**Wire-legged cricket robot kit**

**Who needs it and why**
- A city education department buys by tender for its schools. Pupils of ten and over build a small cricket with six wire legs that crosses a table by itself.
- Lessons use it to show motion, circuits and trial and error. Every kit must go together the same way, and schools expect to repair it for years.

**What it must do**
- Walk head first over a smooth table at 50 mm/s or more on fresh cells.
- Let a pupil change its course by hand, without tools.
- Run for 1 hour on a set of ordinary cells that any shop sells: 3 V, about 1.3 W.
- Let a pupil change the cells without tools.

**Limits**
- Built, it goes into a storage compartment 250 mm wide, 160 mm long and 110 mm high.
- It weighs at most 150 g with cells.
- Indoor use, on tables.

**Safety and repair**
- No finger can reach fast-moving parts. No sharp ends face the table or a hand.
- A blocked robot or a short circuit must do no harm and leave nothing to replace.
- A school technician can change the motor and the switch with a screwdriver and a soldering iron.

**Volume, cost and maker**
- 1,000 kits a year.
- A cheap product: price weighs heavily in the tender.
- The maker is a small educational kit firm. Its wire bender can't hold a tail shorter than two wire diameters, and it has no reamer under 2 mm.
- Pupils and a teacher do the glueing and soldering. Anything that needs a machine arrives done.

The designer's answer:

## What the table and the pupil ask

The robot weighs about 113 g, or 1.1 N. Three loads size it:

- **Running:** the drive's shaking force plus the weight, on six feet.
- **Steering:** a child's hand bends something and it must stay bent, while the anchorage holds.
- **Blocked:** the motor stands still on fresh cells.

## How it walks

| Choice | Taken | Alternative | Why the alternative loses |
| --- | --- | --- | --- |
| Gait | off-centre weight shakes springy legs | cranked legs | 50 mm/s in 30 mm strides is 100 steps a minute. From 7,400 rpm that needs 74:1 gearing, plus pivots on six legs |
| Motor axis | across the body | along the body | the force would act up and sideways, never fore and aft |
| Legs | three wires, each a pair | six single wires | twice the pieces, each needing its own anchorage |
| Cells | two AAA | two AA | about 23 g more, and 14.5 mm cells on the bay's floor, 5.6 mm up, would stick out of an 18.2 mm back |

The only driven axis is the motor's own shaft. It turns anticlockwise seen from its end; with the leads swapped, the robot walks backward.

## The shaking force

The motor is a 130 size, 3 V, 12,000 rpm free. The weight is a brass slug, 9.525 mm across and 6 mm long, bored 1.5 mm off centre. Its unbalance is 3.6 g × 1.5 mm = 5.4 g mm.

- At 7,400 rpm (775 rad/s) it pulls 5.4e-6 × 775² = 3.2 N, nearly three times the robot's weight, so the feet unload in each turn.
- On fresh cells I expect about 8,900 rpm, which gives 4.7 N.
- To lift the weight at the start takes 5.4 g mm × 9.81 = 0.05 mN m. The motor stalls at about 2 mN m on these cells and is rated at 0.7.

The shaft's front bush carries the overhung pull. Its life is to be tested.

## Wire that springs but stays bent

The longest foot lever is 92 mm, from the middle foot that splays most to its hip. Running on fresh cells, with six feet sharing the load, a foot carries (4.7 + 1.1)/6 = 0.97 N, so the hip sees 89 N mm.

| Wire, mild steel S235 | Stress when running | Moment to bend it fully |
| --- | --- | --- |
| 1.6 mm | 220 MPa, next to yield | 160 N mm |
| **2.2 mm** | **85 MPa** | **417 N mm** |
| 3 mm | 34 MPa | 1,060 N mm |

At 2.2 mm a child bends a shin with 6 to 7.5 N at the foot. At 3 mm it takes two and a half times as much.

On three feet the 2.2 mm wire sees 170 MPa, and each hour adds some 530,000 cycles. Its fatigue life, with hand bends, has to be worked out before release.

Each foot is one 165 degree hook on a 2.7 mm radius. Its tail is 4.4 mm, the two diameters that the bender needs, and the cut end points away from the table.

## Keeping a pair of legs from rolling

A straight wire through the body would turn when a pupil bends a shin. So each wire has a flat V crank between two cards, its tip 6.9 mm off the straight run. The bending moment then puts up to 417/6.9 = 60 N on the cards, spread by a bed of hot glue. I estimate 0.3 MPa on the glued faces, still to be tested.

Three pegs place each wire, with about 0.2 mm of play. All nine stand on the base of the motor tray and reach through the lower card into the upper one, so one moulding lines up cards and legs. They don't tell the three wires apart, so each wire needs a mark, which isn't in the model yet.

## A closed box for motor and weight

The row of weight, shaft, motor and terminals is 37 mm long and lies across a tray 42 mm wide. The weight clears the side wall by 1 mm and the floor by 1.3 mm. The switch sits in the same tray, with its lever through the floor.

Two 2.2 × 9.5 tapping screws pull the tray against its base. Ribs meet the can's flats 0.15 mm before the rim closes, so the screws also clamp the motor.

The lever ends 4 mm above the table, the lowest point of the body.

## Cells, contacts and door

The bay is 48.4 mm long and 22.6 mm wide, for two IEC LR03 cells of up to 10.5 × 44.5 mm. Shaking accelerates the body by about 4.7 N/0.113 kg = 42 m/s², so an 11.5 g cell pushes with 0.5 N. The contact springs press with 3.2 N on the shortest cell.

The door hooks two lugs under the roof at its rear and snaps two barbs under the front edge, 0.75 mm deep. A thumbnail releases it. A screwed door would need a tool.

## A stall and a short

The circuit has 2.4 ohm in all: motor 1.43, fuse 0.55, cells and leads 0.4. A stall draws 3/2.4 = 1.3 A and a short about 3 A. A self-resetting fuse (0.5 A hold, 1 A trip) trips on both. It is soldered straight to the plus contact, so it guards every lead.

On tired cells a stall can stay under 1 A. The motor then takes up to 1² × 1.43 = 1.4 W. A tripped fuse stays hot and drains the cells until the robot is switched off or, if a short lies ahead of the switch, until a cell is taken out. The kit's guide must say so.

## Materials and processes

| Pieces | Material | Process | What it asks of the shape |
| --- | --- | --- | --- |
| Shell, battery door | ABS | injection moulding | draft; every catch reachable by steel along the opening direction, so no slides |
| Motor tray, tray base | ABS | injection moulding | drafted ribs; hollow screw bosses |
| Feeler discs | ABS | injection moulding | parting at the widest line |
| Two chassis cards | card, 3 mm | die cutting | flat outline, holes in the same stroke |
| Three leg pairs | mild steel S235, galvanised | wire bending | few radii, tails of 4.4 mm |
| Weight | brass C360 | turning, then drilling and milling | stock bar diameter; a 1.97 mm bore that is milled, as there is no reamer |

Motor, switch, contacts, fuse, eyes, chenille feeler stem, screws and leads are bought.

## Leads

Red and black leave the shell through one notch in its rim, which glue fills. They loop down outside the body to notches in the tray's rim, where the base pinches them. The loops let the tray come away for repair. Tape holds the black lead up under the chassis.

## Building and repairing it

1. Glue the lower card over the base's pegs, lay in the three wires, pour the glue beds and press on the upper card.
2. The weight arrives pressed on the shaft. Put switch and motor in the tray, solder, and screw the tray on.
3. Clip the contacts into the shell, solder the fuse and leads, and glue the shell's rim to the upper card, placed by its two pins.
4. Glue the hips, splice the leads, and fit cells, door, eyes and feelers.
5. Switch on and bend the shins until all six feet touch.

For repair, two screws free the tray. Motor and switch then lift out and are unsoldered. The maker supplies spare motors with the weight pressed on, since a school has no press.

## Check against the brief

| Target | Verdict |
| --- | --- |
| 250 × 160 × 110 mm | met: about 212 × 135 × 93 mm in the starting stance; bent legs may add at most 38 mm across and 25 mm lengthwise |
| 150 g | met on an estimate of 113 g; heavy board and glue could add some 15 g; to be weighed |
| 50 mm/s, head first | to be tested; I expect about 100 mm/s on fresh cells, with wide scatter between runs |
| Steered by hand | bending met: 6 to 7.5 N at a foot; its effect on the course is to be tested |
| 3 V, 1.3 W | voltage met; power to be tested, 3 V × 0.43 A = 1.3 W expected |
| 1 hour | to be tested, also in a warm room, where the fuse holds less than 0.5 A; it needs at most 0.43 Ah |
| Cells changed without tools | no tool needed; the latch's force, an estimated 5 N, is to be tested |
| Fast parts out of reach | met: the floor's widest opening is 9 × 4 mm, with the lever in it; the thinnest toy-safety test finger is 5.6 mm |
| No sharp ends | met at the legs: hooked feet, tips chamfered by 0.3 mm; glued discs cover the feeler stem's wire ends, and their hold is to be tested |
| Stall and short | fuse trips on fresh cells and resets itself; a fault left on drains the cells, which then need replacing; motor heat on tired cells and the tripped fuse's heat on card and shell to be tested |
| Motor and switch changeable | met: two screws and a few soldered joints; spare motors come with the weight pressed on |
| Low cost | not costed; the five moulds are the main outlay; to be quoted for 1,000 kits a year before the tender |
| Indoors, on tables | card and hot glue suit dry rooms; a fall from the table is to be tested |

Weak spots I accept:

- Legs that a child can bend also give way under a press on the back. Yield starts at 246 N mm, or 2.7 N a foot: a press of about 15 N, besides the robot's own weight, if all six feet share it, and less at the tail. A hand bends them back.
- Speed falls as the cells run down, to an estimated 35 mm/s at 2.2 V.

One I don't accept: a door that opens without tools also opens for a small child, who can then swallow a cell, so the kit needs supervision and, before release, a toy-safety assessment. By then the door must also have a second catch, released by a separate movement at the same time as the first, and pupils of ten must have tried it. This need is missed, as the model lacks the second catch. Three things have to be worked out: its place, since the cells leave less than 1 mm under the door; a spring that shuts it by itself and can be moulded without slides; and a direction of release such that one pull can't free both catches.

design.py (build123d, millimetres) builds the pieces and their assembly, and ends with product, the parts list, where each made piece names the folder of its shop programs. Its other words: bodies: what moves as one, the first standing still; joins: how the copies of a body hold; joints: a tree, each at 0 in the pose drawn; after: joints that move first; holds_by: the pair that keeps a setting, or hand, or load; lifts_off: kept on by its weight, or free to be pulled out; flexible: thin and springy; cables: drawn only; order: each copy with the way it comes from, and how far; show: about six seconds of the product at work; flexes: a piece that bends as the hinge; in_place: wound, tied or threaded where it sits; limbs: a latch, tab or flap that bends as part of its piece; yearly: how many are made in a year; spec: the ratings, loads, sizes and flows of such a product; turn: leaves its place by turning; drives: what moves each axis; tolerances: datums, sizes and fits that matter, by piece. Part 1 of 2:

FILE: design.py
"""Wire-legged cricket: a vibration robot on six wire legs. The head points to -y."""
import functools
import math
import random

from build123d import *


# Chassis: two cards with the leg wires glued between them
DECK_Z = 35  # top of the upper card, on which the shell stands
CARD_T = 3
CARD_FRONT, CARD_REAR = -37, 75
CARD_W, CARD_CORNER, CARD_TAIL_R = 41, 1.5, 16
BELLY_REAR, BELLY_TAIL_R = 36, 3  # the lower card ends behind the rear legs
CARD_HOLE = 3  # for the pegs of the tray base and the pins of the shell

# Legs: each pair is one soft wire. It bears the walk with about 90 MPa; a press of over 15 N on the back bends it, and a hand bends it back.
WIRE_D, WIRE_CHAMFER = 2.2, 0.3
LEG_Y, LEG_PITCH = -1, 26
LEG_PLACES = {"front": LEG_Y - LEG_PITCH, "middle": LEG_Y, "rear": LEG_Y + LEG_PITCH}
KNEE_Z = 54  # the thighs are level
HIP_X = {"front": 24.5, "middle": 23, "rear": 23.1}
ROOT_R, HIP_R = 2.7, 5
HOOK_R, HOOK_ANGLE, HOOK_TIP = 2.7, 165, 2 * WIRE_D  # each foot is one bend in one plane, with a tail that the bender can hold
# The stance, which the builder trims by hand to steer the walk: thigh length, its sweep to the rear, the shin's splay outward and its rake to the rear, the foot's turn to the front
STANCE = {
    "front": {-1: (41.5, 3, 22, -28, 40), 1: (41.5, 3, 20, -25, 50)},
    "middle": {-1: (46.5, -2, 39, -17, 10), 1: (42.5, 10, 19, -2, 60)},
    "rear": {-1: (43.5, 6, 35, 26, 10), 1: (44, 1, 25, 15, 60)},
}
# Between the cards each wire has a V crank that lies flat, so that the pair can't roll. Three pegs set its place
CRANK, CRANK_WAYS = 8, {"front": 1, "middle": 1, "rear": -1}  # its depth and half width, and the way along y that it points
PEG_D, PEG_X, PEG_DRAFT, PEG_LEAD_IN, PEG_SHORT = 2.9, 14, 0.6, 0.4, 0.5  # 0.2 of play at the wire; pegs and pins end just inside the upper card
SADDLE_Z = DECK_Z - CARD_T - WIRE_D / 2
BELLY_Z = SADDLE_Z - WIRE_D / 2 - CARD_T

# Shell, with z = 0 at its rim
WALL, DRAFT = 1.6, 1
NOSE_Y, BROW_Y, NECK_Y, RUMP_Y, TAIL_Y = -46.5, -26, -11, 58, 78.5
HEAD_W, HEAD_H = 43, 18.8
NECK_W, NECK_H = 38.6, 17.2
BACK_W, BACK_H, RUMP_W = 40, 18.2, 41.5
SHOULDER_L = 14  # over which the neck swells to the back
ARCH_FULL, NOSE_FULL, TAIL_FULL = 2.4, 2.3, 3  # powers of the superellipses
SEAM_W, SEAM_DEPTH = 0.5, 0.3  # the seam between head and back
SHELL_PINS = [(0, 13), (0, 56)]  # they place the shell on the upper card
LEAD_NOTCH_Y, LEAD_NOTCH_W, LEAD_NOTCH_H = 20, 5.5, 2.5  # the rim's hot glue fills it and grips both leads

# Cell bay for two IEC LR03 (AAA) cells, 10.5 x 44.5 at most
CELL_D, CELL_L, CELL_PIP_D, CELL_PIP_L = 10.3, 44.3, 3.7, 1.2
CELL_X = 5.5
BAY_FRONT, BAY_L, BAY_W, BAY_FLOOR_Z = 10.5, 48.4, 22.6, 5.6
BAY_SIDE, BAY_END, BAY_END_Z, BAY_DRAFT = 1.8, 1.5, 14, 0.6
BAY_RIB_T, BAY_RIB_H, BAY_FILLET = 1, 2, 0.6
SEAT_RAIL_W, SEAT_RAIL_Z = 2.4, 12.6  # the side walls run on under both ends of the door's seat, where its heel rides as it tips
BAY_REAR = BAY_FRONT + BAY_L
CELL_Z = BAY_FLOOR_Z + CELL_D / 2

# Clip-on cell contacts
STRIP_T, CLIP_W, CLIP_GRIP, CLIP_BACK = 0.3, 8, 0.1, 6.5
CLIP_BARB, CLIP_BARB_W, CLIP_BARB_AT, CLIP_LIP, CLIP_PLAY = 0.45, 2, 4.5, 1.5, 0.15  # two barbs on the back leg, each with a lip to lead it in, snap under a step of the wall
GUIDE_H, GUIDE_LEAD_IN, WALL_STEP = 1, 0.4, 0.35  # ribs on the end walls give each clip its own pocket and keep plus from minus
CONTACT_H, CONTACT_PIP_D, CONTACT_PIP_H = 7.6, 3, 0.7
TAG_W, TAG_L, TAG_Y = 2, 13, BAY_FRONT - BAY_END + CLIP_GRIP - STRIP_T / 2
COIL_D, COIL_TIP_D, COIL_WIRE, COIL_TURNS = 5.6, 3.2, 0.5, 3
COIL_FREE = 5.2  # fitted 2.8 long; 3.2 N on the shortest cell and 5.9 N on the longest
COIL_PRESS = 0.3  # the springs are drawn fitted, this far into the cells

# PTC fuse, soldered straight to the plus contact so that it guards every lead; it resets itself and is never changed
FUSE_D, FUSE_T, FUSE_PITCH, FUSE_LEG_D = 7.9, 3.1, 5.1, 0.5
FUSE_REACH, FUSE_LAP, FUSE_BEND_R = 11, 4, 0.8
FUSE_END_Y = TAG_Y - (STRIP_T + FUSE_LEG_D) / 2

# Battery door
DOOR_W, DOOR_FRONT, DOOR_REAR = 24.4, 8.6, 62.4
DOOR_T, DOOR_SEAT, DOOR_GAP = 1.3, 1.35, 0.2
LATCH_W, LATCH_FRONT, LATCH_BACK = 12, 3.2, 8.1
LATCH_T, LATCH_SLOT, LATCH_BEND_Z = 1.35, 1.2, 9.5  # the hairpin spring gives 6.3 N/mm and lets go at about 5 N
BARB, BARB_Z, BARB_H = 0.95, 16, 3  # it catches 0.75 deep
LATCH_STOP_W, LATCH_STOP_Z, LATCH_STOP_DRAFT = 1.5, 17.3, 0.6  # a rib in the slot ends the latch's travel after 1.4
SHELF_W, SHELF_FRONT, SHELF_REAR, SHELF_Z = 11.6, -2.5, 1.5, 15.3  # a bar of the shell bears the tongue when a thumb presses on it
TONGUE_W, TONGUE_TIP, TONGUE_GAP = 8.2, -3.6, 1
NAIL_RIDGE_W, NAIL_RIDGE_H = 1, 0.5
RIB_Y, RIB_L, RIB_W, RIB_H = 13, 7.5, 1, 0.6
DOT_ROWS, DOT_Y, DOT_PITCH_X, DOT_PITCH_Y, DOT_R, DOT_H = (5, 4, 3, 1), 15, 3, 5, 0.6, 0.35
LUG_X, LUG_W, LUG_ROOT, LUG_L, LUG_T, LUG_Z = 4.5, 4, 1.4, 1.8, 1.1, 15.6
LATCH_SWING, DOOR_SWING, HEEL_DROP = 9.5, 45, 0.5  # the door tips about its heel, just under the skin, and then lifts off

# Wiggle eyes
EYE_X, EYE_Y, EYE_SEAT = 9.6, -39.5, 0.35  # each lies on a small flat
EYE_D, EYE_RIM_W, EYE_RIM_H, BLISTER_R = 12, 0.7, 0.9, 10
PUPIL_D, PUPIL_T, PUPIL_DROPS = 7, 0.15, (10, -5)  # degrees by which each pupil has slid down
BLISTER_Z = EYE_RIM_H - math.sqrt(BLISTER_R ** 2 - (EYE_D / 2 - EYE_RIM_W) ** 2)

# Feelers: one chenille stem, bent in a plane that leans back from the crown
STEM_D, STEM_BEND_R = 6.4, 5.5  # a 6 mm (1/4 inch) stem, over the pile
TUFTS, TUFT_H, TUFT_PITCH, MATTED_L = 16, 0.3, 1.3, 5  # the glue mats the pile as far as MATTED_L from the middle
STEM_END_D, STEM_END_L = 3.1, 4.5  # the pile is pressed flat inside the hubs
FEELER_Y, FEELER_LEAN, QUIVER = -29.5, 45, 5
FEELER_CORNERS = {-1: [(-3, 0), (-13.8, -3), (-14.2, 21.5), (-25, 26)], 1: [(3, 0), (15, -2.2), (19, 7), (18.2, 21), (19, 30)]}
FEELER_TIPS = {-1: (-42, 16, 3), 1: (-4, 9, 3.4)}  # the last run: its angle to the side, its nod to the front, its length
DISC_D, DISC_H, DISC_EDGE, DISC_RIM_W, DISC_DISH = 25.5, 4.4, 1, 2, 0.4
DISC_WALL, HUB_D, HUB_BORE, HUB_DROP = 1.5, 6, 3.2, 1.8
DISC_PARTING = HUB_DROP + DISC_EDGE / 2

# Hot glue on the crown
GLUE_X = 1.2
GLUE_ROWS = [(-16, 1, 0.3), (-19, 4.5, 0.8), (-23, 5, 2.2), (-26.5, 4.6, 6), (-29.5, 4.2, 7.2), (-32.5, 3.4, 5), (-35, 2.8, 2), (-37.5, 2.9, 1.7), (-39.6, 2.6, 1.6), (-40.8, 1, 0.4)]  # y, half width, thickness

# Hot glue round each wire between the cards
BED_W, BED_HALF, BED_TIP_W = 38, 3, 8  # across the cards, to each side of the wire, and across the crank's tip
BED_SOAK = 0.02  # it soaks into each card

# Hot glue up each hip, between the wire and the shell
HIP_GLUE_ROWS = [(29.3, 1.8, 0.4, 0.8), (31.5, 3.2, 1.3, 1.8), (35, 4, 1.6, 2), (38.5, 3.8, 1.5, 1.8), (41.5, 2.7, 1.4, 1.6), (44.5, 1.8, 1.4, 1.4), (47.5, 1.3, 1.3, 1.3)]  # z, reach inward and outward from the wire's middle, half thickness

# Motor 130, 3 V. It lies across the body, so that the weight throws fore and aft as well as up and down
MOTOR_D, MOTOR_FLATS, MOTOR_L, MOTOR_CAP = 20.1, 15.1, 25, 5
MOTOR_BOSS_D, MOTOR_BOSS_H, MOTOR_TAB_X, MOTOR_TAB_L = 6.1, 1.6, 6.6, 3
SHAFT_D, SHAFT_L = 2, 9

# Off-centre weight from 3/8 inch bar: 5.4 g mm, which pulls with 3.2 N at 7,400 rpm
WEIGHT_D, WEIGHT_L, WEIGHT_OFFSET, WEIGHT_CHAMFER = 9.525, 6, 1.5, 0.4
WEIGHT_BORE, WEIGHT_FIT, WEIGHT_LEAD_IN = 1.97, "H7", 0.3  # it is pressed on the motor's 2 mm shaft until flush with its end, with the shaft's rear end backed

# Slide switch
SWITCH_L, SWITCH_W, SWITCH_H, SWITCH_Y = 12.7, 6.9, 8, -18.5
LEVER_L, LEVER_W, LEVER_H, SWITCH_TRAVEL = 4, 3, 4, 4
PIN_PITCH, PIN_W, PIN_L = 4.7, 1.2, 3.2

# Motor tray, with z = 0 at its rim. It shuts in motor and weight
TRAY_W, TRAY_FRONT, TRAY_REAR, TRAY_DEPTH, TRAY_WALL, TRAY_CORNER, TRAY_EDGE = 42, -26.5, 24, 17, 1.5, 7, 2
TRAY_RIB, RIB_DRAFT, RIB_FILLET, SEAT_PLAY = 1.2, 0.5, 0.4, 0.1
MOTOR_X, MOTOR_Y = -9.2, 4  # the can's front; the weight runs 1 clear of the left wall and 1.3 clear of the floor
CRADLE_X, CRADLE_W, CRADLE_H, STOP_W, STOP_H, FENCE_H = 6.5, 26, 8, 10, 3, 3
VENT_X, VENT_YS, VENT_W, VENT_L = 13, (8.6, 13), 2, 7  # on both sides of the motor's end cap, away from the weight
RED_WAY_Y, BLACK_WAY_X, WAY_PINCH = -8, 13, 0.8  # each lead lies in a notch of the rim, where the base pinches it to 0.8 of its diameter

# Tray base, onto which the tray is screwed, so that motor and switch can be changed
NIP = 0.15  # the tray's floor and the base's ribs meet the can's flats this much before rim and bosses close, so that the screws clamp it
CAP_H, BACKER_L, BACKER_GAP = 5, 8, 4.8  # the ribs over the motor, and those that back the switch on both sides of its pins
SCREW_D, SCREW_L, SCREW_HEAD_D, SCREW_HEAD_H = 2.2, 9.5, 4.2, 1.8  # tapping screw 2.2 x 9.5
SCREW_HOLE, PILOT_D, PILOT_L, PILOT_LEAD_IN = 2.5, 1.85, 9, 0.3  # the drafted pilot is 0.8 d half-way down; the thread grips 8 deep
SCREW_REACH = 13.2
SCREW_PLACES = [(0, MOTOR_Y + side * SCREW_REACH) for side in (-1, 1)]
BOSS_D, BOSS_CORE_D, BOSS_DRAFT = 5, 2.6, 0.6
SOCKET_BORE, SOCKET_D, SOCKET_H = 4.85, 7, 2.5  # sockets on the tray's floor take the bosses' ends with 0.2 of play
BASE_Z = BELLY_Z - TRAY_WALL
RIM_Z = BASE_Z - NIP
TRAY_FLOOR_Z = RIM_Z - TRAY_DEPTH
MOTOR_Z = TRAY_FLOOR_Z + MOTOR_FLATS / 2

# Leads, the sleeve over the red lead's splice, and the tape
RED_D, BLACK_D = 1.5, 1
SPLICE_D, SPLICE_L, SPLICE_AT, SPLICE_WAY = 2.2, 4, (30.3, 12, 26.5), (-0.6, -0.4, -0.7)
TAPE_T, TAPE_W, TAPE_L, TAPE_SKEW, TAPE_X, TAPE_Y, TAPE_Z = 0.15, 9.5, 23, 3, 25, 29, 23.3
TAPE_TAIL_X = (19, 14)  # its other end is stuck under the chassis and keeps the lead off the table

BASE = (Align.CENTER, Align.CENTER, Align.MIN)
HANGING = (Align.CENTER, Align.CENTER, Align.MAX)


def tan(degrees):
    return math.tan(math.radians(degrees))


# Chassis and legs

def card_corners(rear, tail_r):
    """x, y and radius of each corner."""
    side = [(CARD_W / 2, CARD_FRONT, CARD_CORNER), (CARD_W / 2, rear, tail_r)]
    return side + [(-x, y, radius) for x, y, radius in reversed(side)]


def crank_pegs():
    """Seen from the middle of a wire whose crank points to +y: one peg inside the crank's tip, and one against each straight run."""
    return [(0, CRANK - ROOT_R * math.sqrt(2)), (-PEG_X, ROOT_R), (PEG_X, ROOT_R)]


def peg_places():
    return [(x, LEG_PLACES[pair] + way * y) for pair, way in CRANK_WAYS.items() for x, y in crank_pegs()]


def pierced_card(rear, tail_r, holes):
    with BuildPart() as card:
        with BuildSketch() as outline:
            Polygon(*[corner[:2] for corner in card_corners(rear, tail_r)], align=None)
            fillet(outline.vertices().group_by(Axis.Y)[0], CARD_CORNER)
            fillet(outline.vertices().group_by(Axis.Y)[-1], tail_r)
            with Locations(*holes):
                Circle(CARD_HOLE / 2, mode=Mode.SUBTRACT)
        extrude(amount=CARD_T)
    return card.part


def make_chassis_card():
    return pierced_card(CARD_REAR, CARD_TAIL_R, peg_places() + SHELL_PINS)


def make_belly_card():
    return pierced_card(BELLY_REAR, BELLY_TAIL_R, peg_places())


def crank_corners(way):
    return [Vector(-CRANK, 0, SADDLE_Z), Vector(0, way * CRANK, SADDLE_Z), Vector(CRANK, 0, SADDLE_Z)]


def leg_corners(pair):
    """Corners of a pair's centre line from tip to tip, and the bend radius at each inner one."""
    halves = []
    for side, (thigh, sweep_back, splay, rake, turn) in STANCE[pair].items():
        root = Vector(side * HIP_X[pair], 0, SADDLE_Z)
        hip = Vector(root.X, 0, KNEE_Z)
        knee = hip + Vector(side, tan(sweep_back), 0).normalized() * thigh
        shin = Vector(side * tan(splay), tan(rake), -1) * (KNEE_Z - WIRE_D / 2)
        down, along = shin.normalized(), Vector(side, 0, 0).rotate(Axis.Z, -side * turn)
        reach = HOOK_R * tan(HOOK_ANGLE / 2)
        corner = knee + shin + down * (reach - HOOK_R * tan(down.get_angle(along) / 2))  # the hook's round just touches the floor
        tip = corner + down.rotate(Axis((0, 0, 0), down.cross(along)), HOOK_ANGLE) * (reach + HOOK_TIP)
        halves.append([root, hip, knee, corner, tip])
    radii = [ROOT_R, HIP_R, HIP_R, HOOK_R]
    return halves[0][::-1] + crank_corners(CRANK_WAYS[pair]) + halves[1], radii[::-1] + [ROOT_R] * 3 + radii


def rounded_path(corners, radii):
    """Straight runs through the corners, joined by arcs."""
    with BuildLine() as path:
        start = corners[0]
        for before, corner, after, radius in zip(corners, corners[1:], corners[2:], radii):
            way_in, way_out = (corner - before).normalized(), (after - corner).normalized()
            reach = radius * tan(way_in.get_angle(way_out) / 2)
            Line(start, corner - way_in * reach)
            start = corner + way_out * reach
            TangentArc(corner - way_in * reach, start, tangent=way_in)
        Line(start, corners[-1])
    return path.wire()


def bent_wire(corners, radii):
    path = rounded_path(corners, radii)
    with BuildPart() as wire:
        with BuildSketch(Plane(path @ 0, z_dir=path % 0)):
            Circle(WIRE_D / 2)
        sweep(path=path)
    return wire.part


def leg_pair(pair):
    with BuildPart() as legs:
        add(bent_wire(*leg_corners(pair)))
        chamfer(legs.faces().filter_by(GeomType.PLANE).edges(), WIRE_CHAMFER)
    return legs.part


def make_front_legs():
    return leg_pair("front")


def make_middle_legs():
    return leg_pair("middle")


def make_rear_legs():
    return leg_pair("rear")


def make_glue_bed():
    """Hot glue round the crank of a wire and its pegs; it fills the gap between the cards."""
    half = [(BED_W / 2, -BED_HALF), (BED_W / 2, BED_HALF + ROOT_R), (CRANK + BED_TIP_W / 2 - ROOT_R, BED_HALF + ROOT_R), (BED_TIP_W / 2, CRANK + BED_HALF)]
    with BuildPart() as bed:
        with BuildSketch(Plane.XY.offset(SADDLE_Z)) as outline:
            Polygon(*half, *[(-x, y) for x, y in reversed(half)], align=None)
            fillet(outline.vertices(), BED_HALF / 2)
            with Locations(*crank_pegs()):
                Circle(PEG_D / 2, mode=Mode.SUBTRACT)
        extrude(amount=WIRE_D / 2 + BED_SOAK, both=True)
        add(bent_wire([Vector(-CARD_W / 2, 0, SADDLE_Z), *crank_corners(1), Vector(CARD_W / 2, 0, SADDLE_Z)], [ROOT_R] * 3), mode=Mode.SUBTRACT)
    return bed.part


def make_hip_glue():
    """Hot glue up a hip, with the body toward -x. The origin lies on the floor under the upright wire."""
    inward = HIP_X["middle"]
    with BuildPart() as glue:
        for z, reach_in, reach_out, half in HIP_GLUE_ROWS:
            with BuildSketch(Plane.XY.offset(z)):
                with Locations(((reach_out - reach_in) / 2, 0)):
                    Ellipse((reach_out + reach_in) / 2, half)
        loft()
        with Locations((-inward, 0, DECK_Z)):
            add(extrude(arch(0, BACK_W / 2, BACK_H, 0, tan(1.5 * DRAFT)), amount=LEG_PITCH / 2, both=True, mode=Mode.PRIVATE), mode=Mode.SUBTRACT)
            Box(CARD_W, LEG_PITCH, DECK_Z, align=HANGING, mode=Mode.SUBTRACT)
        add(bent_wire([Vector(-inward, 0, SADDLE_Z), Vector(0, 0, SADDLE_Z), Vector(0, 0, KNEE_Z)], [ROOT_R]), mode=Mode.SUBTRACT)
    return glue.part


# The skin, from which shell and door are cut

def arch(y, half, high, foot, lean):
    """One section of the skin: a superellipse that stands on z = foot and leans in from there."""
    turns = [math.pi / 2 * k / 6 for k in range(1, 7)]
    spots = [(math.cos(t), math.sin(t), (math.cos(t) ** ARCH_FULL + math.sin(t) ** ARCH_FULL) ** (-1 / ARCH_FULL)) for t in turns]
    rise = high - foot
    right = [(half, 0)] + [((half - lean * rise * s * r) * c * r, rise * s * r) for c, s, r in spots]
    points = [Vector(x, y, foot + z) for x, z in right + [(-x, z) for x, z in right[-2::-1]]]
    step = rise * math.pi / 12
    curve = Edge.make_spline(points, [Vector(-lean, 0, 1) * step, Vector(-lean, 0, -1) * step], parameters=list(range(len(points))), scale=False)
    return Face(Wire([curve, Edge.make_line(points[-1], points[0])]))


def dome_rows(y_wide, y_end, half, high, full):
    """Rows (y, half width, height, lean) that close the skin from y_wide to y_end."""
    rows = []
    for angle in range(0, 85, 7):
        c, s = math.cos(math.radians(angle)), math.sin(math.radians(angle))
        r = (c ** full + s ** full) ** (-1 / full)
        rows.append((y_wide + (y_end - y_wide) * s * r, half * c * r, high * c * r, tan(1.5 * DRAFT) * min(1 / c ** 1.5, 8)))
    return rows


@functools.cache
def skin(under=0):
    """Head and back as one solid, or what lies so far under their surface."""
    foot, lean = -0.2 * bool(under), tan(1.5 * DRAFT)

    def blend(y, wide, narrow, share):
        return (y, (wide[0] + (narrow[0] - wide[0]) * share) / 2 - under, wide[1] + (narrow[1] - wide[1]) * share - under, lean)

    neck, back = (NECK_W, NECK_H), (BACK_W, BACK_H)
    head_rows = dome_rows(BROW_Y, NOSE_Y + under, HEAD_W / 2 - under, HEAD_H - under, NOSE_FULL)[::-1]
    head_rows += [blend(BROW_Y + (NECK_Y - BROW_Y) * k / 5, (HEAD_W, HEAD_H), neck, (k / 5) ** NOSE_FULL) for k in range(1, 6)]
    shoulder = NECK_Y + SHOULDER_L
    back_rows = [blend(NECK_Y + SHOULDER_L * k / 4, back, neck, (1 - k / 4) ** 3) for k in range(4)]
    back_rows += [blend(shoulder + (RUMP_Y - shoulder) * k / 14, back, (RUMP_W, BACK_H), (k / 14) ** 2) for k in range(14)]
    back_rows += dome_rows(RUMP_Y, TAIL_Y - under, RUMP_W / 2 - under, BACK_H - under, TAIL_FULL)
    with BuildPart() as body:
        for rows in (head_rows, back_rows):
            loft([arch(y, half, high, foot, slope) for y, half, high, slope in rows])
    return body.part


@functools.cache
def on_skin(x, y):
    """The point of the skin over (x, y), and its outward normal."""
    return max(skin().find_intersection_points(Axis((x, y, 0), (0, 0, 1))), key=lambda hit: hit[0].Z)


def eye_plane(side):
    point, normal = on_skin(side * EYE_X, EYE_Y)
    return Plane(point - normal * EYE_SEAT, x_dir=Vector(0, 0, 1).cross(normal), z_dir=normal)


def door_outline(gap=0, tip_gap=0):
    """The door with its latch tab and tongue, seen from above."""
    with BuildSketch() as outline:
        for width, front, rear in ((DOOR_W, DOOR_FRONT, DOOR_REAR), (LATCH_W + 2 * gap, LATCH_FRONT, DOOR_FRONT)):
            with Locations((0, (front + rear) / 2)):
                Rectangle(width + 2 * gap, rear - front + 2 * gap)
        nose = TONGUE_TIP - tip_gap + TONGUE_W / 2 + gap
        with Locations((0, nose)):
            Circle(TONGUE_W / 2 + gap)
            Rectangle(TONGUE_W + 2 * gap, DOOR_FRONT - nose, align=(Align.CENTER, Align.MIN))
    return outline.sketch


def drafted_block(width, y0, y1, z0, z1, draft):
    """A block of these sizes at z0, whose sides lean in by draft on the way to z1."""
    with BuildPart() as block:
        with BuildSketch(Plane.XY.offset(z0)):
            with Locations((0, (y0 + y1) / 2)):
                Rectangle(width, y1 - y0)
        extrude(amount=z1 - z0, taper=draft)
    return block.part


# Shell

def tongue_shelf():
    return drafted_block(SHELF_W, SHELF_FRONT, SHELF_REAR, HEAD_H, SHELF_Z, DRAFT)


def contact_guides():
    """Upright ribs on the bay's end walls: one in each corner, and one between the plus and the minus clip."""
    outer, inner = CELL_X + CLIP_W / 2 + CLIP_PLAY, CELL_X - CLIP_W / 2 - CLIP_PLAY
    corners = [(side * (outer + inner), y) for side in (-1, 1) for y in (BAY_FRONT, BAY_REAR)]
    with BuildPart() as guide:
        add(drafted_block(2 * inner, -GUIDE_H, GUIDE_H, BAY_FLOOR_Z - WALL / 2, BAY_END_Z, BAY_DRAFT))
        chamfer(guide.faces().sort_by(Axis.Z)[-1].edges(), GUIDE_LEAD_IN)
    return [Location(place) * guide.part for place in [(0, BAY_FRONT), *corners]]


def peg(length):
    """A locating peg that stands on z = 0, with a lead-in at its tip."""
    with BuildPart() as pin:
        Cone(PEG_D / 2, PEG_D / 2 - length * tan(PEG_DRAFT), length, align=BASE)
        chamfer(pin.edges().group_by(Axis.Z)[-1], PEG_LEAD_IN)
    return pin.part


def shell_pins():
    root = BAY_FLOOR_Z - WALL
    return [Location((x, y, root), (180, 0, 0)) * peg(root + CARD_T - PEG_SHORT) for x, y in SHELL_PINS]


@functools.cache
def shell_outside():
    """The skin less all that is sunk into it from above: door seat, cell bay, latch opening, neck seam and eye flats."""
    top = HEAD_H + 2
    with BuildPart() as seat:
        extrude(door_outline(DOOR_GAP, TONGUE_GAP), amount=top)
        add(skin(DOOR_SEAT), mode=Mode.SUBTRACT)
    with BuildPart() as openings:
        extrude(door_outline(DOOR_GAP, TONGUE_GAP), amount=top)
        with Locations((0, 0, BAY_END_Z)):
            Box(BAY_W, 2 * TAIL_Y, top, align=BASE, mode=Mode.INTERSECT)
        add(tongue_shelf(), mode=Mode.SUBTRACT)
    with BuildPart() as bay:
        add(drafted_block(BAY_W, BAY_FRONT, BAY_REAR, BAY_END_Z, BAY_FLOOR_Z, BAY_DRAFT))
        fillet(bay.edges().group_by(Axis.Z)[0] + bay.edges().group_by(Axis.Z)[1], BAY_FILLET)
        with Locations((0, BAY_FRONT + BAY_L / 2, BAY_FLOOR_Z)):
            Box(BAY_RIB_T, BAY_L / 2, BAY_RIB_H, align=BASE, mode=Mode.SUBTRACT)  # parts the cells
        for guide in contact_guides():
            add(guide, mode=Mode.SUBTRACT)
    with BuildPart() as seam:
        with Locations((0, NECK_Y, 0)):
            Box(HEAD_W, SEAM_W, 2 * top)
        extrude(arch(NECK_Y, NECK_W / 2 - SEAM_DEPTH, NECK_H - SEAM_DEPTH, -0.2, tan(1.5 * DRAFT)), amount=SEAM_W, both=True, mode=Mode.SUBTRACT)
    with BuildPart() as outside:
        add(skin())
        for sunk in (seat, openings, bay, seam):
            add(sunk.part, mode=Mode.SUBTRACT)
        with Locations(eye_plane(-1), eye_plane(1)):
            Cylinder(EYE_D / 2 + 1, 2, align=BASE, mode=Mode.SUBTRACT)
    return outside.part


@functools.cache
def shell_inside():
    """The hollow under the skin and round the cell bay, with the notch for the leads."""
    grow = (HEAD_H - BAY_END_Z) * tan(BAY_DRAFT)
    with BuildPart() as tub:
        add(drafted_block(BAY_W + 2 * (BAY_SIDE + grow), BAY_FRONT - BAY_END - grow, BAY_REAR + BAY_END + grow, HEAD_H, BAY_FLOOR_Z - WALL, BAY_DRAFT))
        fillet(tub.edges().group_by(Axis.Z)[0] + tub.edges().group_by(Axis.Z)[1], BAY_FILLET + WALL / 2)
        step_z = BAY_END_Z - CLIP_BARB_AT + CLIP_PLAY
        lean = (BAY_END_Z - step_z) * tan(BAY_DRAFT)
        for face, way in ((BAY_FRONT - BAY_END, 1), (BAY_REAR + BAY_END, -1)):  # steps for the clips' barbs
            ends = sorted((face - way * BAY_END, face + way * (WALL_STEP + lean)))
            add(drafted_block(2 * (CELL_X + CLIP_PLAY) + CLIP_W, *ends, step_z, 0, -BAY_DRAFT), mode=Mode.SUBTRACT)
        rail = drafted_block(SEAT_RAIL_W, DOOR_FRONT - DOOR_GAP - BAY_END, DOOR_REAR + DOOR_GAP + BAY_END, HEAD_H, SEAT_RAIL_Z, BAY_DRAFT)
        with GridLocations(BAY_W + 2 * (BAY_SIDE + grow) - SEAT_RAIL_W, 0, 2, 1):
            add(rail)
    with BuildPart() as inside:
        add(skin(WALL))
        add(tub.part, mode=Mode.SUBTRACT)
        add(tongue_shelf(), mode=Mode.SUBTRACT)
        with BuildSketch(Plane.YZ.offset(BACK_W / 2 - 2 * WALL)) as notch:
            with Locations((LEAD_NOTCH_Y, -0.1)):
                Trapezoid(LEAD_NOTCH_W, LEAD_NOTCH_H, 85, align=(Align.CENTER, Align.MIN))
            fillet(notch.vertices().group_by(Axis.Y)[-1], 1)
        extrude(amount=3 * WALL)
    return inside.part


def make_shell():
    with BuildPart() as shell:
        add(shell_outside())
        add(shell_inside(), mode=Mode.SUBTRACT)
        add(shell_pins())
    return shell.part


# Battery door

def latch_bend_y():
    return LATCH_BACK - LATCH_T - LATCH_SLOT / 2 - (BACK_H - LATCH_BEND_Z) * tan(DRAFT)


def latch_profile(grow, top):
    """The slot of the hairpin spring seen from the side, or with grow its outside."""
    slot_front, slot_back = LATCH_FRONT + LATCH_T, LATCH_BACK - LATCH_T
    middle, radius = latch_bend_y(), LATCH_SLOT / 2 + grow
    share = (top - LATCH_BEND_Z) / (BACK_H - DOOR_T - LATCH_BEND_Z)
    with BuildSketch(Plane.YZ) as profile:
        with BuildLine():
            front, back = (middle - radius, LATCH_BEND_Z), (middle + radius, LATCH_BEND_Z)
            Polyline(front, (front[0] + (slot_front - grow - front[0]) * share, top), (back[0] + (slot_back + grow - back[0]) * share, top), back)
            ThreePointArc(back, (middle, LATCH_BEND_Z - radius), front)
        make_face()
    return profile.sketch


def latch_width():
    return drafted_block(LATCH_W - 0.1, TONGUE_TIP, DOOR_FRONT, BACK_H, 0, DRAFT)


@functools.cache
def latch_slot():
    """The slot of the hairpin spring, less the stop rib on its front leg."""
    with BuildPart() as slot:
        extrude(latch_profile(0, BACK_H + 2), amount=LATCH_W, both=True)
        with BuildSketch(Plane.XY.offset(LATCH_BEND_Z)):
            with Locations((0, latch_bend_y() - LATCH_SLOT / 2)):
                Trapezoid(LATCH_STOP_W + 4 * LATCH_T, 2 * LATCH_T, 45, align=(Align.CENTER, Align.MAX))
        extrude(amount=LATCH_STOP_Z - LATCH_BEND_Z, taper=LATCH_STOP_DRAFT, mode=Mode.SUBTRACT)
    return slot.part


@functools.cache
def door_underside():
    """What hangs under the door: the latch with its two barbs, and the lugs at the heel."""
    with BuildPart() as fittings:
        extrude(latch_profile(LATCH_T, BACK_H - DOOR_T + 0.3), amount=LATCH_W, both=True)
        with BuildSketch(Plane.YZ.offset(TONGUE_W / 2 + DOOR_GAP)):
            Polygon((LATCH_FRONT + LATCH_T / 2, BARB_Z), (LATCH_FRONT - BARB, BARB_Z), (LATCH_FRONT - BARB, BARB_Z - 0.5), (LATCH_FRONT + LATCH_T, BARB_Z - BARB_H), align=None)
        barb = extrude(amount=LATCH_W / 2, dir=(1, 0, 0))
        mirror(barb, Plane.YZ)
        add(latch_width(), mode=Mode.INTERSECT)
        with Locations((-LUG_X, DOOR_REAR - LUG_ROOT, LUG_Z - LUG_T), (LUG_X, DOOR_REAR - LUG_ROOT, LUG_Z - LUG_T)):
            corner = (Align.CENTER, Align.MIN, Align.MIN)
            Box(LUG_W, LUG_ROOT + LUG_L, LUG_T, align=corner)
            Box(LUG_W, LUG_ROOT - 0.1, LUG_T + DOOR_T + 0.2, align=corner)
    return fittings.part


@functools.cache
def door_top():
    """The skin inside the door's outline, with grip dots, rib and nail ridge."""
    with BuildPart() as top:
        extrude(door_outline(), amount=HEAD_H)
        add(skin(), mode=Mode.INTERSECT)
        for row, count in enumerate(DOT_ROWS):
            spots = [on_skin((k - (count - 1) / 2) * DOT_PITCH_X, DOT_Y + row * DOT_PITCH_Y)[0] for k in range(count)]
            with Locations(*[spot + Vector(0, 0, DOT_H - DOT_R) for spot in spots]):
                Sphere(DOT_R, rotation=(0, 90, 0))
        with BuildSketch(Plane.XY.offset(BACK_H - 0.6)):
            with Locations((0, RIB_Y)):
                SlotOverall(RIB_L, RIB_W)
        extrude(amount=0.6 + RIB_H)
        with BuildSketch(Plane.XY.offset(BACK_H - 0.8)):
            with Locations((0, TONGUE_TIP + TONGUE_W / 2)):
                SlotArc(CenterArc((0, 0), (TONGUE_W - NAIL_RIDGE_W) / 2 - 0.2, 190, 160, mode=Mode.PRIVATE), NAIL_RIDGE_W)
        extrude(amount=0.8 + NAIL_RIDGE_H)
    return top.part


def make_battery_door():
    with BuildPart() as door:
        add(door_top())
        add(skin(DOOR_T), mode=Mode.SUBTRACT)
        add(door_underside())
        add(latch_slot(), mode=Mode.SUBTRACT)
    return door.part


# Cells and contacts

def make_cell():
    with BuildPart() as cell:
        Cylinder(CELL_D / 2, CELL_L - CELL_PIP_L, align=BASE)
        chamfer(cell.edges().filter_by(GeomType.CIRCLE), 0.4)
        Cylinder(CELL_PIP_D / 2, CELL_L, align=BASE)
    return cell.part


def contact(width, pips=(), coils=(), tag=False):
    """A plated strip that clips over an end wall of the bay. The wall's top inner edge is the x axis, the cell lies toward +y."""
    gap, centre = BAY_END - CLIP_GRIP, CELL_Z - BAY_END_Z
    coil_l = BAY_L - CELL_L - 2 * STRIP_T - CONTACT_PIP_H + COIL_PRESS
    with BuildPart() as strip:
        with Locations((0, -gap / 2, STRIP_T)):
            Box(width, gap + 2 * STRIP_T, CONTACT_H + STRIP_T, align=HANGING)
        fillet(strip.edges().filter_by(Axis.X).group_by(Axis.Z)[-1], STRIP_T)
        with Locations((0, -gap / 2, 0)):
            Box(width, gap, CONTACT_H, align=HANGING, mode=Mode.SUBTRACT)
        with Locations((0, -gap, -CLIP_BACK)):
            Box(width, gap, CONTACT_H, align=HANGING, mode=Mode.SUBTRACT)
        with BuildSketch(Plane.YZ.offset(width / 2 - CLIP_BARB_W)):
            back, lip = -gap - STRIP_T, -CLIP_BACK - CLIP_LIP
            Polygon((back, -CLIP_BACK), (back - STRIP_T, lip), (back, lip), (-gap, -CLIP_BACK), (CLIP_BARB - gap, -CLIP_BARB_AT), (back, -CLIP_BARB_AT), align=None)
        mirror(extrude(amount=CLIP_BARB_W), Plane.YZ)
        if tag:
            with Locations((0, -gap - STRIP_T / 2, 0)):
                Box(TAG_W, STRIP_T, TAG_L, align=HANGING)
        for x in pips:
            with Locations(Plane((x, STRIP_T, centre), z_dir=(0, 1, 0))):
                Cone(CONTACT_PIP_D / 2 + CONTACT_PIP_H, CONTACT_PIP_D / 2, CONTACT_PIP_H, align=BASE)
        for x in coils:
            rise = coil_l - COIL_WIRE / 2
            helix = Helix(rise / COIL_TURNS, rise, COIL_D / 2, (x, STRIP_T, centre), (0, 1, 0), -math.degrees(math.atan((COIL_D - COIL_TIP_D) / 2 / rise)), mode=Mode.PRIVATE)
            with BuildSketch(Plane(helix @ 0, z_dir=helix % 0)):
                Circle(COIL_WIRE / 2)
            sweep(path=helix, is_frenet=True)
    return strip.part


def make_plus_contact():
    return contact(CLIP_W, pips=[0], tag=True)


def make_minus_contact():
    return contact(CLIP_W, coils=[0], tag=True)


def make_bridge_contact():
    return contact(2 * CELL_X + CLIP_W, pips=[CELL_X], coils=[-CELL_X])


def make_fuse():
    """A radial polymer PTC disc lying flat, its legs toward +y; one is bent up to lie along the contact's tag."""
    with BuildPart() as fuse:
        Cylinder(FUSE_D / 2, FUSE_T, align=BASE)
        fillet(fuse.edges().filter_by(GeomType.CIRCLE), FUSE_T / 3)
        with BuildSketch(Plane.XZ):
            with Locations((FUSE_PITCH / 2, FUSE_T / 2)):
                Circle(FUSE_LEG_D / 2)
        extrude(amount=-FUSE_REACH)
        corners = [Vector(-FUSE_PITCH / 2, y, FUSE_T / 2 + z) for y, z in ((0, 0), (FUSE_REACH, 0), (FUSE_REACH, FUSE_LAP))]
        with BuildSketch(Plane(corners[0], z_dir=(0, 1, 0))):
            Circle(FUSE_LEG_D / 2)
        sweep(path=rounded_path(corners, [FUSE_BEND_R]))
    return fuse.part


# Eyes and feelers

def make_eye():
    with BuildPart() as eye:
        with BuildSketch(Plane.XZ):
            with BuildLine():
                Polyline((0, BLISTER_Z + BLISTER_R), (0, 0), (EYE_D / 2, 0), (EYE_D / 2, EYE_RIM_H), (EYE_D / 2 - EYE_RIM_W, EYE_RIM_H))
                RadiusArc((0, BLISTER_Z + BLISTER_R), (EYE_D / 2 - EYE_RIM_W, EYE_RIM_H), BLISTER_R)
            make_face()
        revolve(axis=Axis.Z)
    return eye.part


def make_pupil():
    """The origin is the centre of the blister's curve."""
    with BuildPart() as pupil:
        Sphere(BLISTER_R + PUPIL_T)
        Sphere(BLISTER_R, mode=Mode.SUBTRACT)
        Cylinder(PUPIL_D / 2, 2 * BLISTER_R, align=BASE, mode=Mode.INTERSECT)
    return pupil.part


def feeler_plane():
    crown = on_skin(0, FEELER_Y)[0]
    return Plane(crown + Vector(0, 0, STEM_D / 2 + 0.2), x_dir=(1, 0, 0), z_dir=Vector(0, 0, 1).rotate(Axis.X, 90 - FEELER_LEAN))


def feeler_tip(side):
    """Where the pile ends, with z along the stem."""
    plane, (angle, nod, length) = feeler_plane(), FEELER_TIPS[side]
    way = (plane.y_dir.rotate(Axis((0, 0, 0), plane.z_dir), -angle) + plane.z_dir * tan(nod)).normalized()
    return Plane(plane.from_local_coords(FEELER_CORNERS[side][-1]) + way * length, x_dir=way.cross(plane.z_dir), z_dir=way)


@functools.cache
def make_feeler_stem():
    bends = [feeler_plane().from_local_coords(corner) for corner in FEELER_CORNERS[-1][::-1] + FEELER_CORNERS[1]]
    path = rounded_path([feeler_tip(-1).origin, *bends, feeler_tip(1).origin], [STEM_BEND_R] * len(bends))
    count, pile = round(path.length / TUFT_PITCH), random.Random(1)
    with BuildPart() as stem:
        for row in range(count + 1):  # the pile stands in uneven tufts
            at, way = path @ (row / count), path % (row / count)
            tuft = TUFT_H * (abs(at.X) > MATTED_L and 3 < row < count - 3)
            with BuildSketch(Plane(at, x_dir=way.cross(feeler_plane().z_dir), z_dir=way)):
                with BuildLine():
                    Spline([Vector(STEM_D / 2 + pile.uniform(-tuft, tuft), 0).rotate(Axis.Z, 360 * k / TUFTS) for k in range(TUFTS)], periodic=True)
                make_face()
        loft()
        with Locations(feeler_tip(-1), feeler_tip(1)):
            Cylinder(STEM_END_D / 2, STEM_END_L, align=BASE)
    return stem.part


def make_feeler_disc():
    """A shallow cap with a raised rim, and a hub for the stem. z = 0 is the hub's mouth."""
    radius, top = DISC_D / 2, HUB_DROP + DISC_H
    under, dish = top - DISC_DISH - DISC_WALL, radius - DISC_RIM_W - DISC_EDGE
    with BuildPart() as disc:
        with BuildSketch(Plane.XZ) as profile:
            with BuildLine():
                TangentArc((0, top), (dish, top - DISC_DISH), tangent=(1, 0))
                Polyline((0, top), (0, STEM_END_L), (HUB_BORE / 2, STEM_END_L), (HUB_BORE / 2, 0.3), (HUB_BORE / 2 + 0.3, 0), (HUB_D / 2, 0), (HUB_D / 2 + under * tan(DRAFT), under),
                         (radius - DISC_WALL - (under - HUB_DROP) * tan(2 * DRAFT), under), (radius - DISC_WALL, HUB_DROP), (radius - DISC_EDGE / 2, HUB_DROP), (radius, DISC_PARTING),
                         (radius - (top - DISC_PARTING) * tan(2 * DRAFT), top), (dish + DISC_DISH, top), (dish, top - DISC_DISH))
            make_face()
            fillet(profile.vertices().group_by(Axis.Y)[-1].sort_by(Axis.X)[-1], DISC_EDGE)
            fillet(profile.vertices().filter_by_position(Axis.Y, under - 0.01, under + 0.01), DISC_WALL / 3)
        revolve(axis=Axis.Z)
    return disc.part


def make_glue_bead():
    """Hot glue poured over the middle of the stem; it runs down between the eyes."""
    with BuildPart() as bead:
        for y, half, thick in GLUE_ROWS:
            point, normal = on_skin(GLUE_X, y)
            with BuildSketch(Plane(point + normal * (thick - 1) / 2, x_dir=(1, 0, 0), z_dir=Vector(1, 0, 0).cross(normal))):
                with BuildLine():
                    Spline([(half * math.cos(k * math.pi / 4), (thick + 1) / 2 * math.sin(k * math.pi / 4)) for k in range(8)], periodic=True)
                make_face()
        loft()
        add(skin(), mode=Mode.SUBTRACT)
        add(make_feeler_stem(), mode=Mode.SUBTRACT)
    return bead.part


# Drive

def make_motor():
    with BuildPart() as motor:
        for shrink, top, length in ((0, 0, MOTOR_L - MOTOR_CAP), (1, MOTOR_CAP - MOTOR_L, MOTOR_CAP)):  # steel can, plastic end cap
            with BuildSketch(Plane.XY.offset(top)):
                Circle((MOTOR_D - shrink) / 2)
                Rectangle(MOTOR_D + 1, MOTOR_FLATS - shrink, mode=Mode.INTERSECT)
            extrude(amount=-length)
        fillet(motor.faces().sort_by(Axis.Z)[-1].edges(), 0.9)
        Cylinder(MOTOR_BOSS_D / 2, MOTOR_BOSS_H, align=BASE)
        Cylinder(SHAFT_D / 2 + 0.02, 2 * MOTOR_BOSS_H + 2, mode=Mode.SUBTRACT)
        with Locations((0, 0, -MOTOR_L)):
            Cylinder(MOTOR_BOSS_D / 2, MOTOR_TAB_L / 2, align=HANGING)  # rear bearing
            with Locations((-MOTOR_TAB_X, 0), (MOTOR_TAB_X, 0)):
                Box(0.4, 2, MOTOR_TAB_L, align=HANGING)  # terminals
    return motor.part


def make_motor_shaft():
    inside = MOTOR_BOSS_H + 0.9
    with BuildPart() as shaft:
        with Locations((0, 0, -inside)):
            Cylinder(SHAFT_D / 2, SHAFT_L + inside, align=BASE)
        chamfer(shaft.edges().group_by(Axis.Z)[-1], 0.2)
    return shaft.part


def make_weight():
    with BuildPart() as weight:
        Cylinder(WEIGHT_D / 2, WEIGHT_L, align=BASE)
        chamfer(weight.edges().filter_by(GeomType.CIRCLE), WEIGHT_CHAMFER)
        with Locations(Plane((WEIGHT_OFFSET, 0, WEIGHT_L))):
            CounterSinkHole(WEIGHT_BORE / 2, WEIGHT_BORE / 2 + WEIGHT_LEAD_IN, counter_sink_angle=90)
    return weight.part


def make_switch_body():
    with BuildPart() as body:
        Box(SWITCH_L - 0.4, SWITCH_W - 0.4, SWITCH_H, align=BASE)
        with Locations((0, 0, SWITCH_H)):
            Box(SWITCH_L, SWITCH_W, SWITCH_H - 0.8, align=HANGING)  # steel frame
            Box(LEVER_L + SWITCH_TRAVEL + 0.2, LEVER_W + 0.2, 2, mode=Mode.SUBTRACT)
        with GridLocations(PIN_PITCH, 0, 3, 1):
            Box(PIN_W, 0.4, PIN_L, align=HANGING)
    return body.part


def make_switch_lever():
    with BuildPart() as lever:
        with Locations((-SWITCH_TRAVEL / 2, 0, SWITCH_H - 0.95)):
            Box(LEVER_L, LEVER_W, LEVER_H + 0.95, align=BASE)
    return lever.part


def tray_outline(inset=0):
    with BuildSketch() as outline:
        with Locations((0, (TRAY_FRONT + TRAY_REAR) / 2)):
            RectangleRounded(TRAY_W - 2 * inset, TRAY_REAR - TRAY_FRONT - 2 * inset, TRAY_CORNER - inset)
    return outline.sketch


def tray_outside():
    with BuildPart() as outside:
        extrude(tray_outline(), amount=-TRAY_DEPTH - TRAY_WALL, taper=DRAFT)
        fillet(outside.faces().sort_by(Axis.Z)[0].edges(), TRAY_EDGE)
    return outside.part


def cross_rib(x, width, z0, z1):
    """A drafted rib across the motor, with its root at z0."""
    return Location((x, 0, 0)) * drafted_block(TRAY_RIB, MOTOR_Y - width / 2, MOTOR_Y + width / 2, z0, z1, RIB_DRAFT)


def motor_seat(axis_z):
    """The room of a 130 motor's can: tight on its flats, with play at its rounds."""
    with BuildPart() as seat:
        with BuildSketch(Plane.YZ.offset(MOTOR_X)):
            with Locations((MOTOR_Y, axis_z)):
                Circle(MOTOR_D / 2 + SEAT_PLAY)
                Rectangle(CRADLE_W, MOTOR_FLATS, mode=Mode.INTERSECT)
        extrude(amount=MOTOR_L)
    return seat.part


def make_motor_tray():
    floor = -TRAY_DEPTH
    with BuildPart() as tray:
        add(tray_outside())
        extrude(tray_outline(TRAY_WALL), amount=floor, taper=DRAFT, mode=Mode.SUBTRACT)
        fillet(tray.faces().filter_by(Plane.XY).sort_by(Axis.Z)[1].edges(), TRAY_EDGE - TRAY_WALL)

        # Two cradle ribs for the can, a stop at each of its ends, a fence round the switch and a socket for each boss
        for side in (-1, 1):
            add(cross_rib(side * CRADLE_X, CRADLE_W, floor, floor + CRADLE_H))
            add(cross_rib(MOTOR_X + MOTOR_L / 2 + side * (MOTOR_L / 2 + SEAT_PLAY + TRAY_RIB / 2), STOP_W, floor, floor + STOP_H))
        with BuildSketch(Plane.XY.offset(floor)):
            with Locations((0, SWITCH_Y)):
                RectangleRounded(SWITCH_L + 2 * (SEAT_PLAY + TRAY_RIB), SWITCH_W + 2 * (SEAT_PLAY + TRAY_RIB), TRAY_RIB)
                Rectangle(SWITCH_L + 2 * SEAT_PLAY, SWITCH_W + 2 * SEAT_PLAY, mode=Mode.SUBTRACT)
        extrude(amount=FENCE_H)
        chamfer(tray.faces(Select.LAST).sort_by(Axis.Z)[-1].inner_wires()[0].edges(), PILOT_LEAD_IN)
        with BuildSketch(Plane.XY.offset(floor)):
            with Locations(*SCREW_PLACES):
                Circle(SOCKET_D / 2)
                Circle(SOCKET_BORE / 2, mode=Mode.SUBTRACT)
        extrude(amount=SOCKET_H)
        chamfer([face.inner_wires()[0].edge() for face in tray.faces(Select.LAST).group_by(Axis.Z)[-1]], PEG_LEAD_IN)
        inner_floor = tray.faces().filter_by(Plane.XY).filter_by_position(Axis.Z, floor - 0.01, floor + 0.01).sort_by(SortBy.AREA)[-1]
        fillet([edge for root in inner_floor.inner_wires() for edge in root.edges()], RIB_FILLET)
        with BuildPart(mode=Mode.SUBTRACT):
            add(motor_seat(MOTOR_Z - RIM_Z))
            Box(2 * (CRADLE_X + TRAY_RIB), TRAY_W, 2 * TRAY_DEPTH, mode=Mode.INTERSECT)

        # Through the floor: the lever's slot, vents and screw holes
        with BuildSketch(Plane.XY.offset(floor)):
            with Locations((0, SWITCH_Y)):
                RectangleRounded(LEVER_L + SWITCH_TRAVEL + 1, LEVER_W + 1, RIB_FILLET)
            with Locations(*[(VENT_X, MOTOR_Y + side * y) for side in (-1, 1) for y in VENT_YS]):
                SlotOverall(VENT_L, VENT_W)
            with Locations(*SCREW_PLACES):
                Circle(SCREW_HOLE / 2)
        extrude(amount=-TRAY_WALL, mode=Mode.SUBTRACT)

        # Notches in the rim for the black lead and the red lead
        for plane, at, width in ((Plane.XZ.offset(-TRAY_REAR), BLACK_WAY_X, BLACK_D), (Plane.YZ.offset(TRAY_W / 2), RED_WAY_Y, RED_D)):
            depth = WAY_PINCH * width - NIP
            with BuildSketch(plane):
                with Locations((at, width / 2 - depth)):
                    Circle(width / 2)
                    Rectangle(width, width, align=(Align.CENTER, Align.MIN))
            extrude(amount=TRAY_WALL + 0.8, both=True, mode=Mode.SUBTRACT)
    return tray.part


def boss_cores():
    """The hollows of the screw bosses behind their pilot holes."""
    with BuildPart() as cores:
        with BuildSketch(Plane.XY.offset(TRAY_WALL)):
            with Locations(*SCREW_PLACES):
                Circle(BOSS_CORE_D / 2)
        extrude(amount=PILOT_L - TRAY_DEPTH - TRAY_WALL, taper=DRAFT)
    return cores.part

def make_tray_base():
    """The tray's lid. Below it are two screw bosses, two ribs that clamp the motor and two that back the switch; on it stand the pegs for cards and legs. z = 0 is the plate's underside."""
    with BuildPart() as base:
        extrude(tray_outline(), amount=TRAY_WALL)
        with BuildSketch():
            with Locations(*SCREW_PLACES):
                Circle(BOSS_D / 2)
        extrude(amount=-TRAY_DEPTH, taper=BOSS_DRAFT)
        for side in (-1, 1):
            add(cross_rib(side * CRADLE_X, CRADLE_W - CAP_H, 0, -CAP_H))
            middle = SWITCH_Y + side * (BACKER_GAP + TRAY_RIB) / 2
            add(drafted_block(BACKER_L, middle - TRAY_RIB / 2, middle + TRAY_RIB / 2, 0, SWITCH_H - TRAY_DEPTH - NIP + SEAT_PLAY, RIB_DRAFT))
        underside = base.faces().filter_by(Plane.XY).sort_by(Axis.Z)[-2]
        fillet([edge for root in underside.inner_wires() for edge in root.edges()], RIB_FILLET)
        add(motor_seat(MOTOR_Z - BASE_Z), mode=Mode.SUBTRACT)
        with Locations(*[(x, y, TRAY_WALL) for x, y in peg_places()]):
            add(peg(DECK_Z - BELLY_Z - PEG_SHORT))
        add(boss_cores(), mode=Mode.SUBTRACT)
        with Locations(*[(x, y, -TRAY_DEPTH) for x, y in SCREW_PLACES]):
            Cone(PILOT_D / 2, PILOT_D / 2 - PILOT_L * tan(BOSS_DRAFT), PILOT_L, align=BASE, mode=Mode.SUBTRACT)
        chamfer(base.edges().group_by(Axis.Z)[0].filter_by(GeomType.CIRCLE), PILOT_LEAD_IN)
    return base.part


def make_tray_screw():
    with BuildPart() as screw:
        Cylinder(SCREW_HEAD_D / 2, SCREW_HEAD_H, align=BASE)
        fillet(screw.edges().group_by(Axis.Z)[-1], SCREW_HEAD_H / 2)
        with BuildSketch(Plane.XY.offset(SCREW_HEAD_H)):
            Rectangle(SCREW_D, SCREW_D / 4)
            Rectangle(SCREW_D / 4, SCREW_D)
        extrude(amount=-SCREW_HEAD_H / 2, mode=Mode.SUBTRACT)
        point = 0.8 * SCREW_D
        Cylinder(SCREW_D / 2, SCREW_L - point, align=HANGING)
        with Locations((0, 0, point - SCREW_L)):
            Cone(0.2, SCREW_D / 2, point, align=HANGING)
    return screw.part


# Wiring

def make_splice():
    with BuildPart() as splice:
        Cylinder(SPLICE_D / 2, SPLICE_L)
        Cylinder(RED_D / 2, SPLICE_L, mode=Mode.SUBTRACT)
    return splice.part


def make_tape_flag():
    """Insulating tape folded round the black lead and stuck to itself. The lead runs along y."""
    with BuildPart() as flag:
        with BuildSketch():
            Polygon((0, -TAPE_W / 2), (TAPE_L / 3, -TAPE_W / 2), (TAPE_L, TAPE_SKEW - TAPE_W / 2), (TAPE_L - TAPE_SKEW, TAPE_SKEW + TAPE_W / 2), (0, TAPE_W / 2), align=None)
        extrude(amount=TAPE_T, both=True)
        with BuildSketch(Plane.XZ):
            tail = [(0, 0), *[(x - TAPE_X, BELLY_Z - TAPE_Z) for x in TAPE_TAIL_X]]
            Polygon(*tail, *[(x, z - TAPE_T) for x, z in reversed(tail)], align=None)
        extrude(amount=TAPE_W / 2, both=True)
        Cylinder(BLACK_D / 2 + 2 * TAPE_T, TAPE_W, rotation=(90, 0, 0))
        Cylinder(BLACK_D / 2, 2 * TAPE_W, rotation=(90, 0, 0), mode=Mode.SUBTRACT)
    return flag.part


if __name__ == "__main__":
    deck = Location((0, 0, DECK_Z))
    motor_place = Plane((MOTOR_X, MOTOR_Y, MOTOR_Z), x_dir=(0, 1, 0), z_dir=(-1, 0, 0)).location
    weight_place = Plane((MOTOR_X - SHAFT_L, MOTOR_Y, MOTOR_Z - WEIGHT_OFFSET), x_dir=(0, 0, 1), z_dir=(1, 0, 0)).location
    switch_place = Location((0, SWITCH_Y, TRAY_FLOOR_Z + SWITCH_H), (180, 0, 0))
    eyes = [deck * eye_plane(side).location for side in (-1, 1)]
    bed, hip_glue, cell, disc = make_glue_bed(), make_hip_glue(), make_cell(), make_feeler_disc()
    eye, pupil, screw = make_eye(), make_pupil(), make_tray_screw()
    plus_face = STRIP_T + CONTACT_PIP_H
    assembly = Compound(children=[
        Location((0, 0, BELLY_Z)) * make_belly_card(),  # Belly card-1
        Location((0, 0, DECK_Z - CARD_T)) * make_chassis_card(),  # Chassis card-1
        Location((0, LEG_PLACES["front"], 0)) * make_front_legs(),  # Front legs-1
        Location((0, LEG_PLACES["middle"], 0)) * make_middle_legs(),  # Middle legs-1
        Location((0, LEG_PLACES["rear"], 0)) * make_rear_legs(),  # Rear legs-1
        *[Location((0, y, 0), (0, 0, 90 - 90 * CRANK_WAYS[pair])) * bed for pair, y in LEG_PLACES.items()],  # Glue bed
        *[Location((side * HIP_X[pair], y, 0), (0, 0, 90 - 90 * side)) * hip_glue for pair, y in LEG_PLACES.items() for side in (-1, 1)],  # Hip glue
        deck * make_shell(),  # Shell-1
        deck * make_battery_door(),  # Battery door-1
        deck * Location((CELL_X, BAY_FRONT, BAY_END_Z)) * make_plus_contact(),  # Plus contact-1
        deck * Location((-CELL_X, BAY_FRONT, BAY_END_Z)) * make_minus_contact(),  # Minus contact-1
        deck * Location((0, BAY_REAR, BAY_END_Z), (0, 0, 180)) * make_bridge_contact(),  # Bridge contact-1
        deck * Location((CELL_X + FUSE_PITCH / 2, FUSE_END_Y - FUSE_REACH, 0)) * make_fuse(),  # Fuse-1
        deck * Location((CELL_X, BAY_FRONT + plus_face + CELL_L, CELL_Z), (90, 0, 0)) * cell,  # Cell-1
        deck * Location((-CELL_X, BAY_REAR - plus_face - CELL_L, CELL_Z), (-90, 0, 0)) * cell,  # Cell-2
        *[place * eye for place in eyes],  # Eye
        *[place * Location((0, 0, BLISTER_Z), (drop, 0, 0)) * pupil for place, drop in zip(eyes, PUPIL_DROPS)],  # Pupil
        deck * make_feeler_stem(),  # Feeler stem-1
        *[deck * feeler_tip(side).location * disc for side in (-1, 1)],  # Feeler disc
        deck * make_glue_bead(),  # Glue bead-1
        Location((0, 0, BASE_Z)) * make_tray_base(),  # Tray base-1
        Location((0, 0, RIM_Z)) * make_motor_tray(),  # Motor tray-1
        *[Location((x, y, TRAY_FLOOR_Z - TRAY_WALL), (180, 0, 0)) * screw for x, y in SCREW_PLACES],  # Tray screw
        motor_place * make_motor(),  # Motor-1
        motor_place * make_motor_shaft(),  # Motor shaft-1
        weight_place * make_weight(),  # Weight-1
        switch_place * make_switch_body(),  # Switch body-1
        switch_place * make_switch_lever(),  # Switch lever-1
        Plane(SPLICE_AT, z_dir=SPLICE_WAY).location * make_splice(),  # Splice-1
        Location((TAPE_X, TAPE_Y, TAPE_Z)) * make_tape_flag(),  # Tape flag-1
    ])

MOTOR = "small brushed DC motor 130, 3 V, 12000 rpm"
SWITCH = "slide switch SPDT, 12.7 x 6.9, 4 mm travel, lever 4"
EYE = "wiggle eye 12 mm"
HOT_MELT = "hot-melt glue, EVA resin"
PAIRS = [f"{pair.title()} legs-1" for pair in LEG_PLACES]
GREEN = "#74d616 plastic"
TAG_Z = DECK_Z + FUSE_T / 2
PIN_Z = TRAY_FLOOR_Z + SWITCH_H + PIN_L - 0.8
TERMINAL_X = MOTOR_X + MOTOR_L + MOTOR_TAB_L - 0.8
DOOR_HEEL = [0, DOOR_REAR, DECK_Z + BACK_H - HEEL_DROP]
RED_EXIT_Y, BLACK_EXIT_Y, EXIT_Z = LEAD_NOTCH_Y - 1, LEAD_NOTCH_Y + 1.3, DECK_Z + 0.9
RED_WAY_Z, BLACK_WAY_Z = BASE_Z - WAY_PINCH * RED_D / 2, BASE_Z - WAY_PINCH * BLACK_D / 2


def lead(diameter, finish, *points):
    return {"d": diameter, "finish": finish, "through": [["body", list(at), list(way)] for at, way in points]}


product = {
    "name": "Wire-legged cricket robot",
    "yearly": 1000,
    "pieces": {
        "Chassis card": {"folder": "chassis_card", "material": "card", "finish": "#c8a473 card"},
        "Belly card": {"folder": "belly_card", "material": "card", "finish": "#c8a473 card"},
        "Front legs": {"folder": "front_legs", "material": "mild steel S235", "finish": "zinc steel"},
        "Middle legs": {"folder": "middle_legs", "material": "mild steel S235", "finish": "zinc steel"},
        "Rear legs": {"folder": "rear_legs", "material": "mild steel S235", "finish": "zinc steel"},
        "Shell": {"folder": "shell", "material": "ABS", "finish": GREEN},
        "Battery door": {"folder": "battery_door", "material": "ABS", "finish": GREEN},
        "Feeler disc": {"folder": "feeler_disc", "material": "ABS", "finish": "#02a876 plastic"},
        "Motor tray": {"folder": "motor_tray", "material": "ABS", "finish": "black plastic"},
        "Tray base": {"folder": "tray_base", "material": "ABS", "finish": "black plastic"},
        "Tray screw": {"bought": "TAPPING 2.2x9.5"},
        "Weight": {"folder": "weight", "material": "brass C360", "finish": "brass"},
        "Motor": {"bought": MOTOR, "material": "steel", "finish": "zinc steel", "grams": 16.6},
        "Motor shaft": {"bought": MOTOR, "material": "steel", "finish": "steel", "grams": 0.27},
        "Switch body": {"bought": SWITCH, "material": "zinc steel", "finish": "zinc steel", "grams": 1.54},
        "Switch lever": {"bought": SWITCH, "material": "pom", "finish": "black plastic", "grams": 0.3},
        "Cell": {"bought": "CELL AAA", "grams": 11.5},
        "Plus contact": {"bought": "clip-on battery contact AAA, plus, with solder tag", "material": "spring steel", "finish": "nickel", "grams": 0.3, "flexible": True},
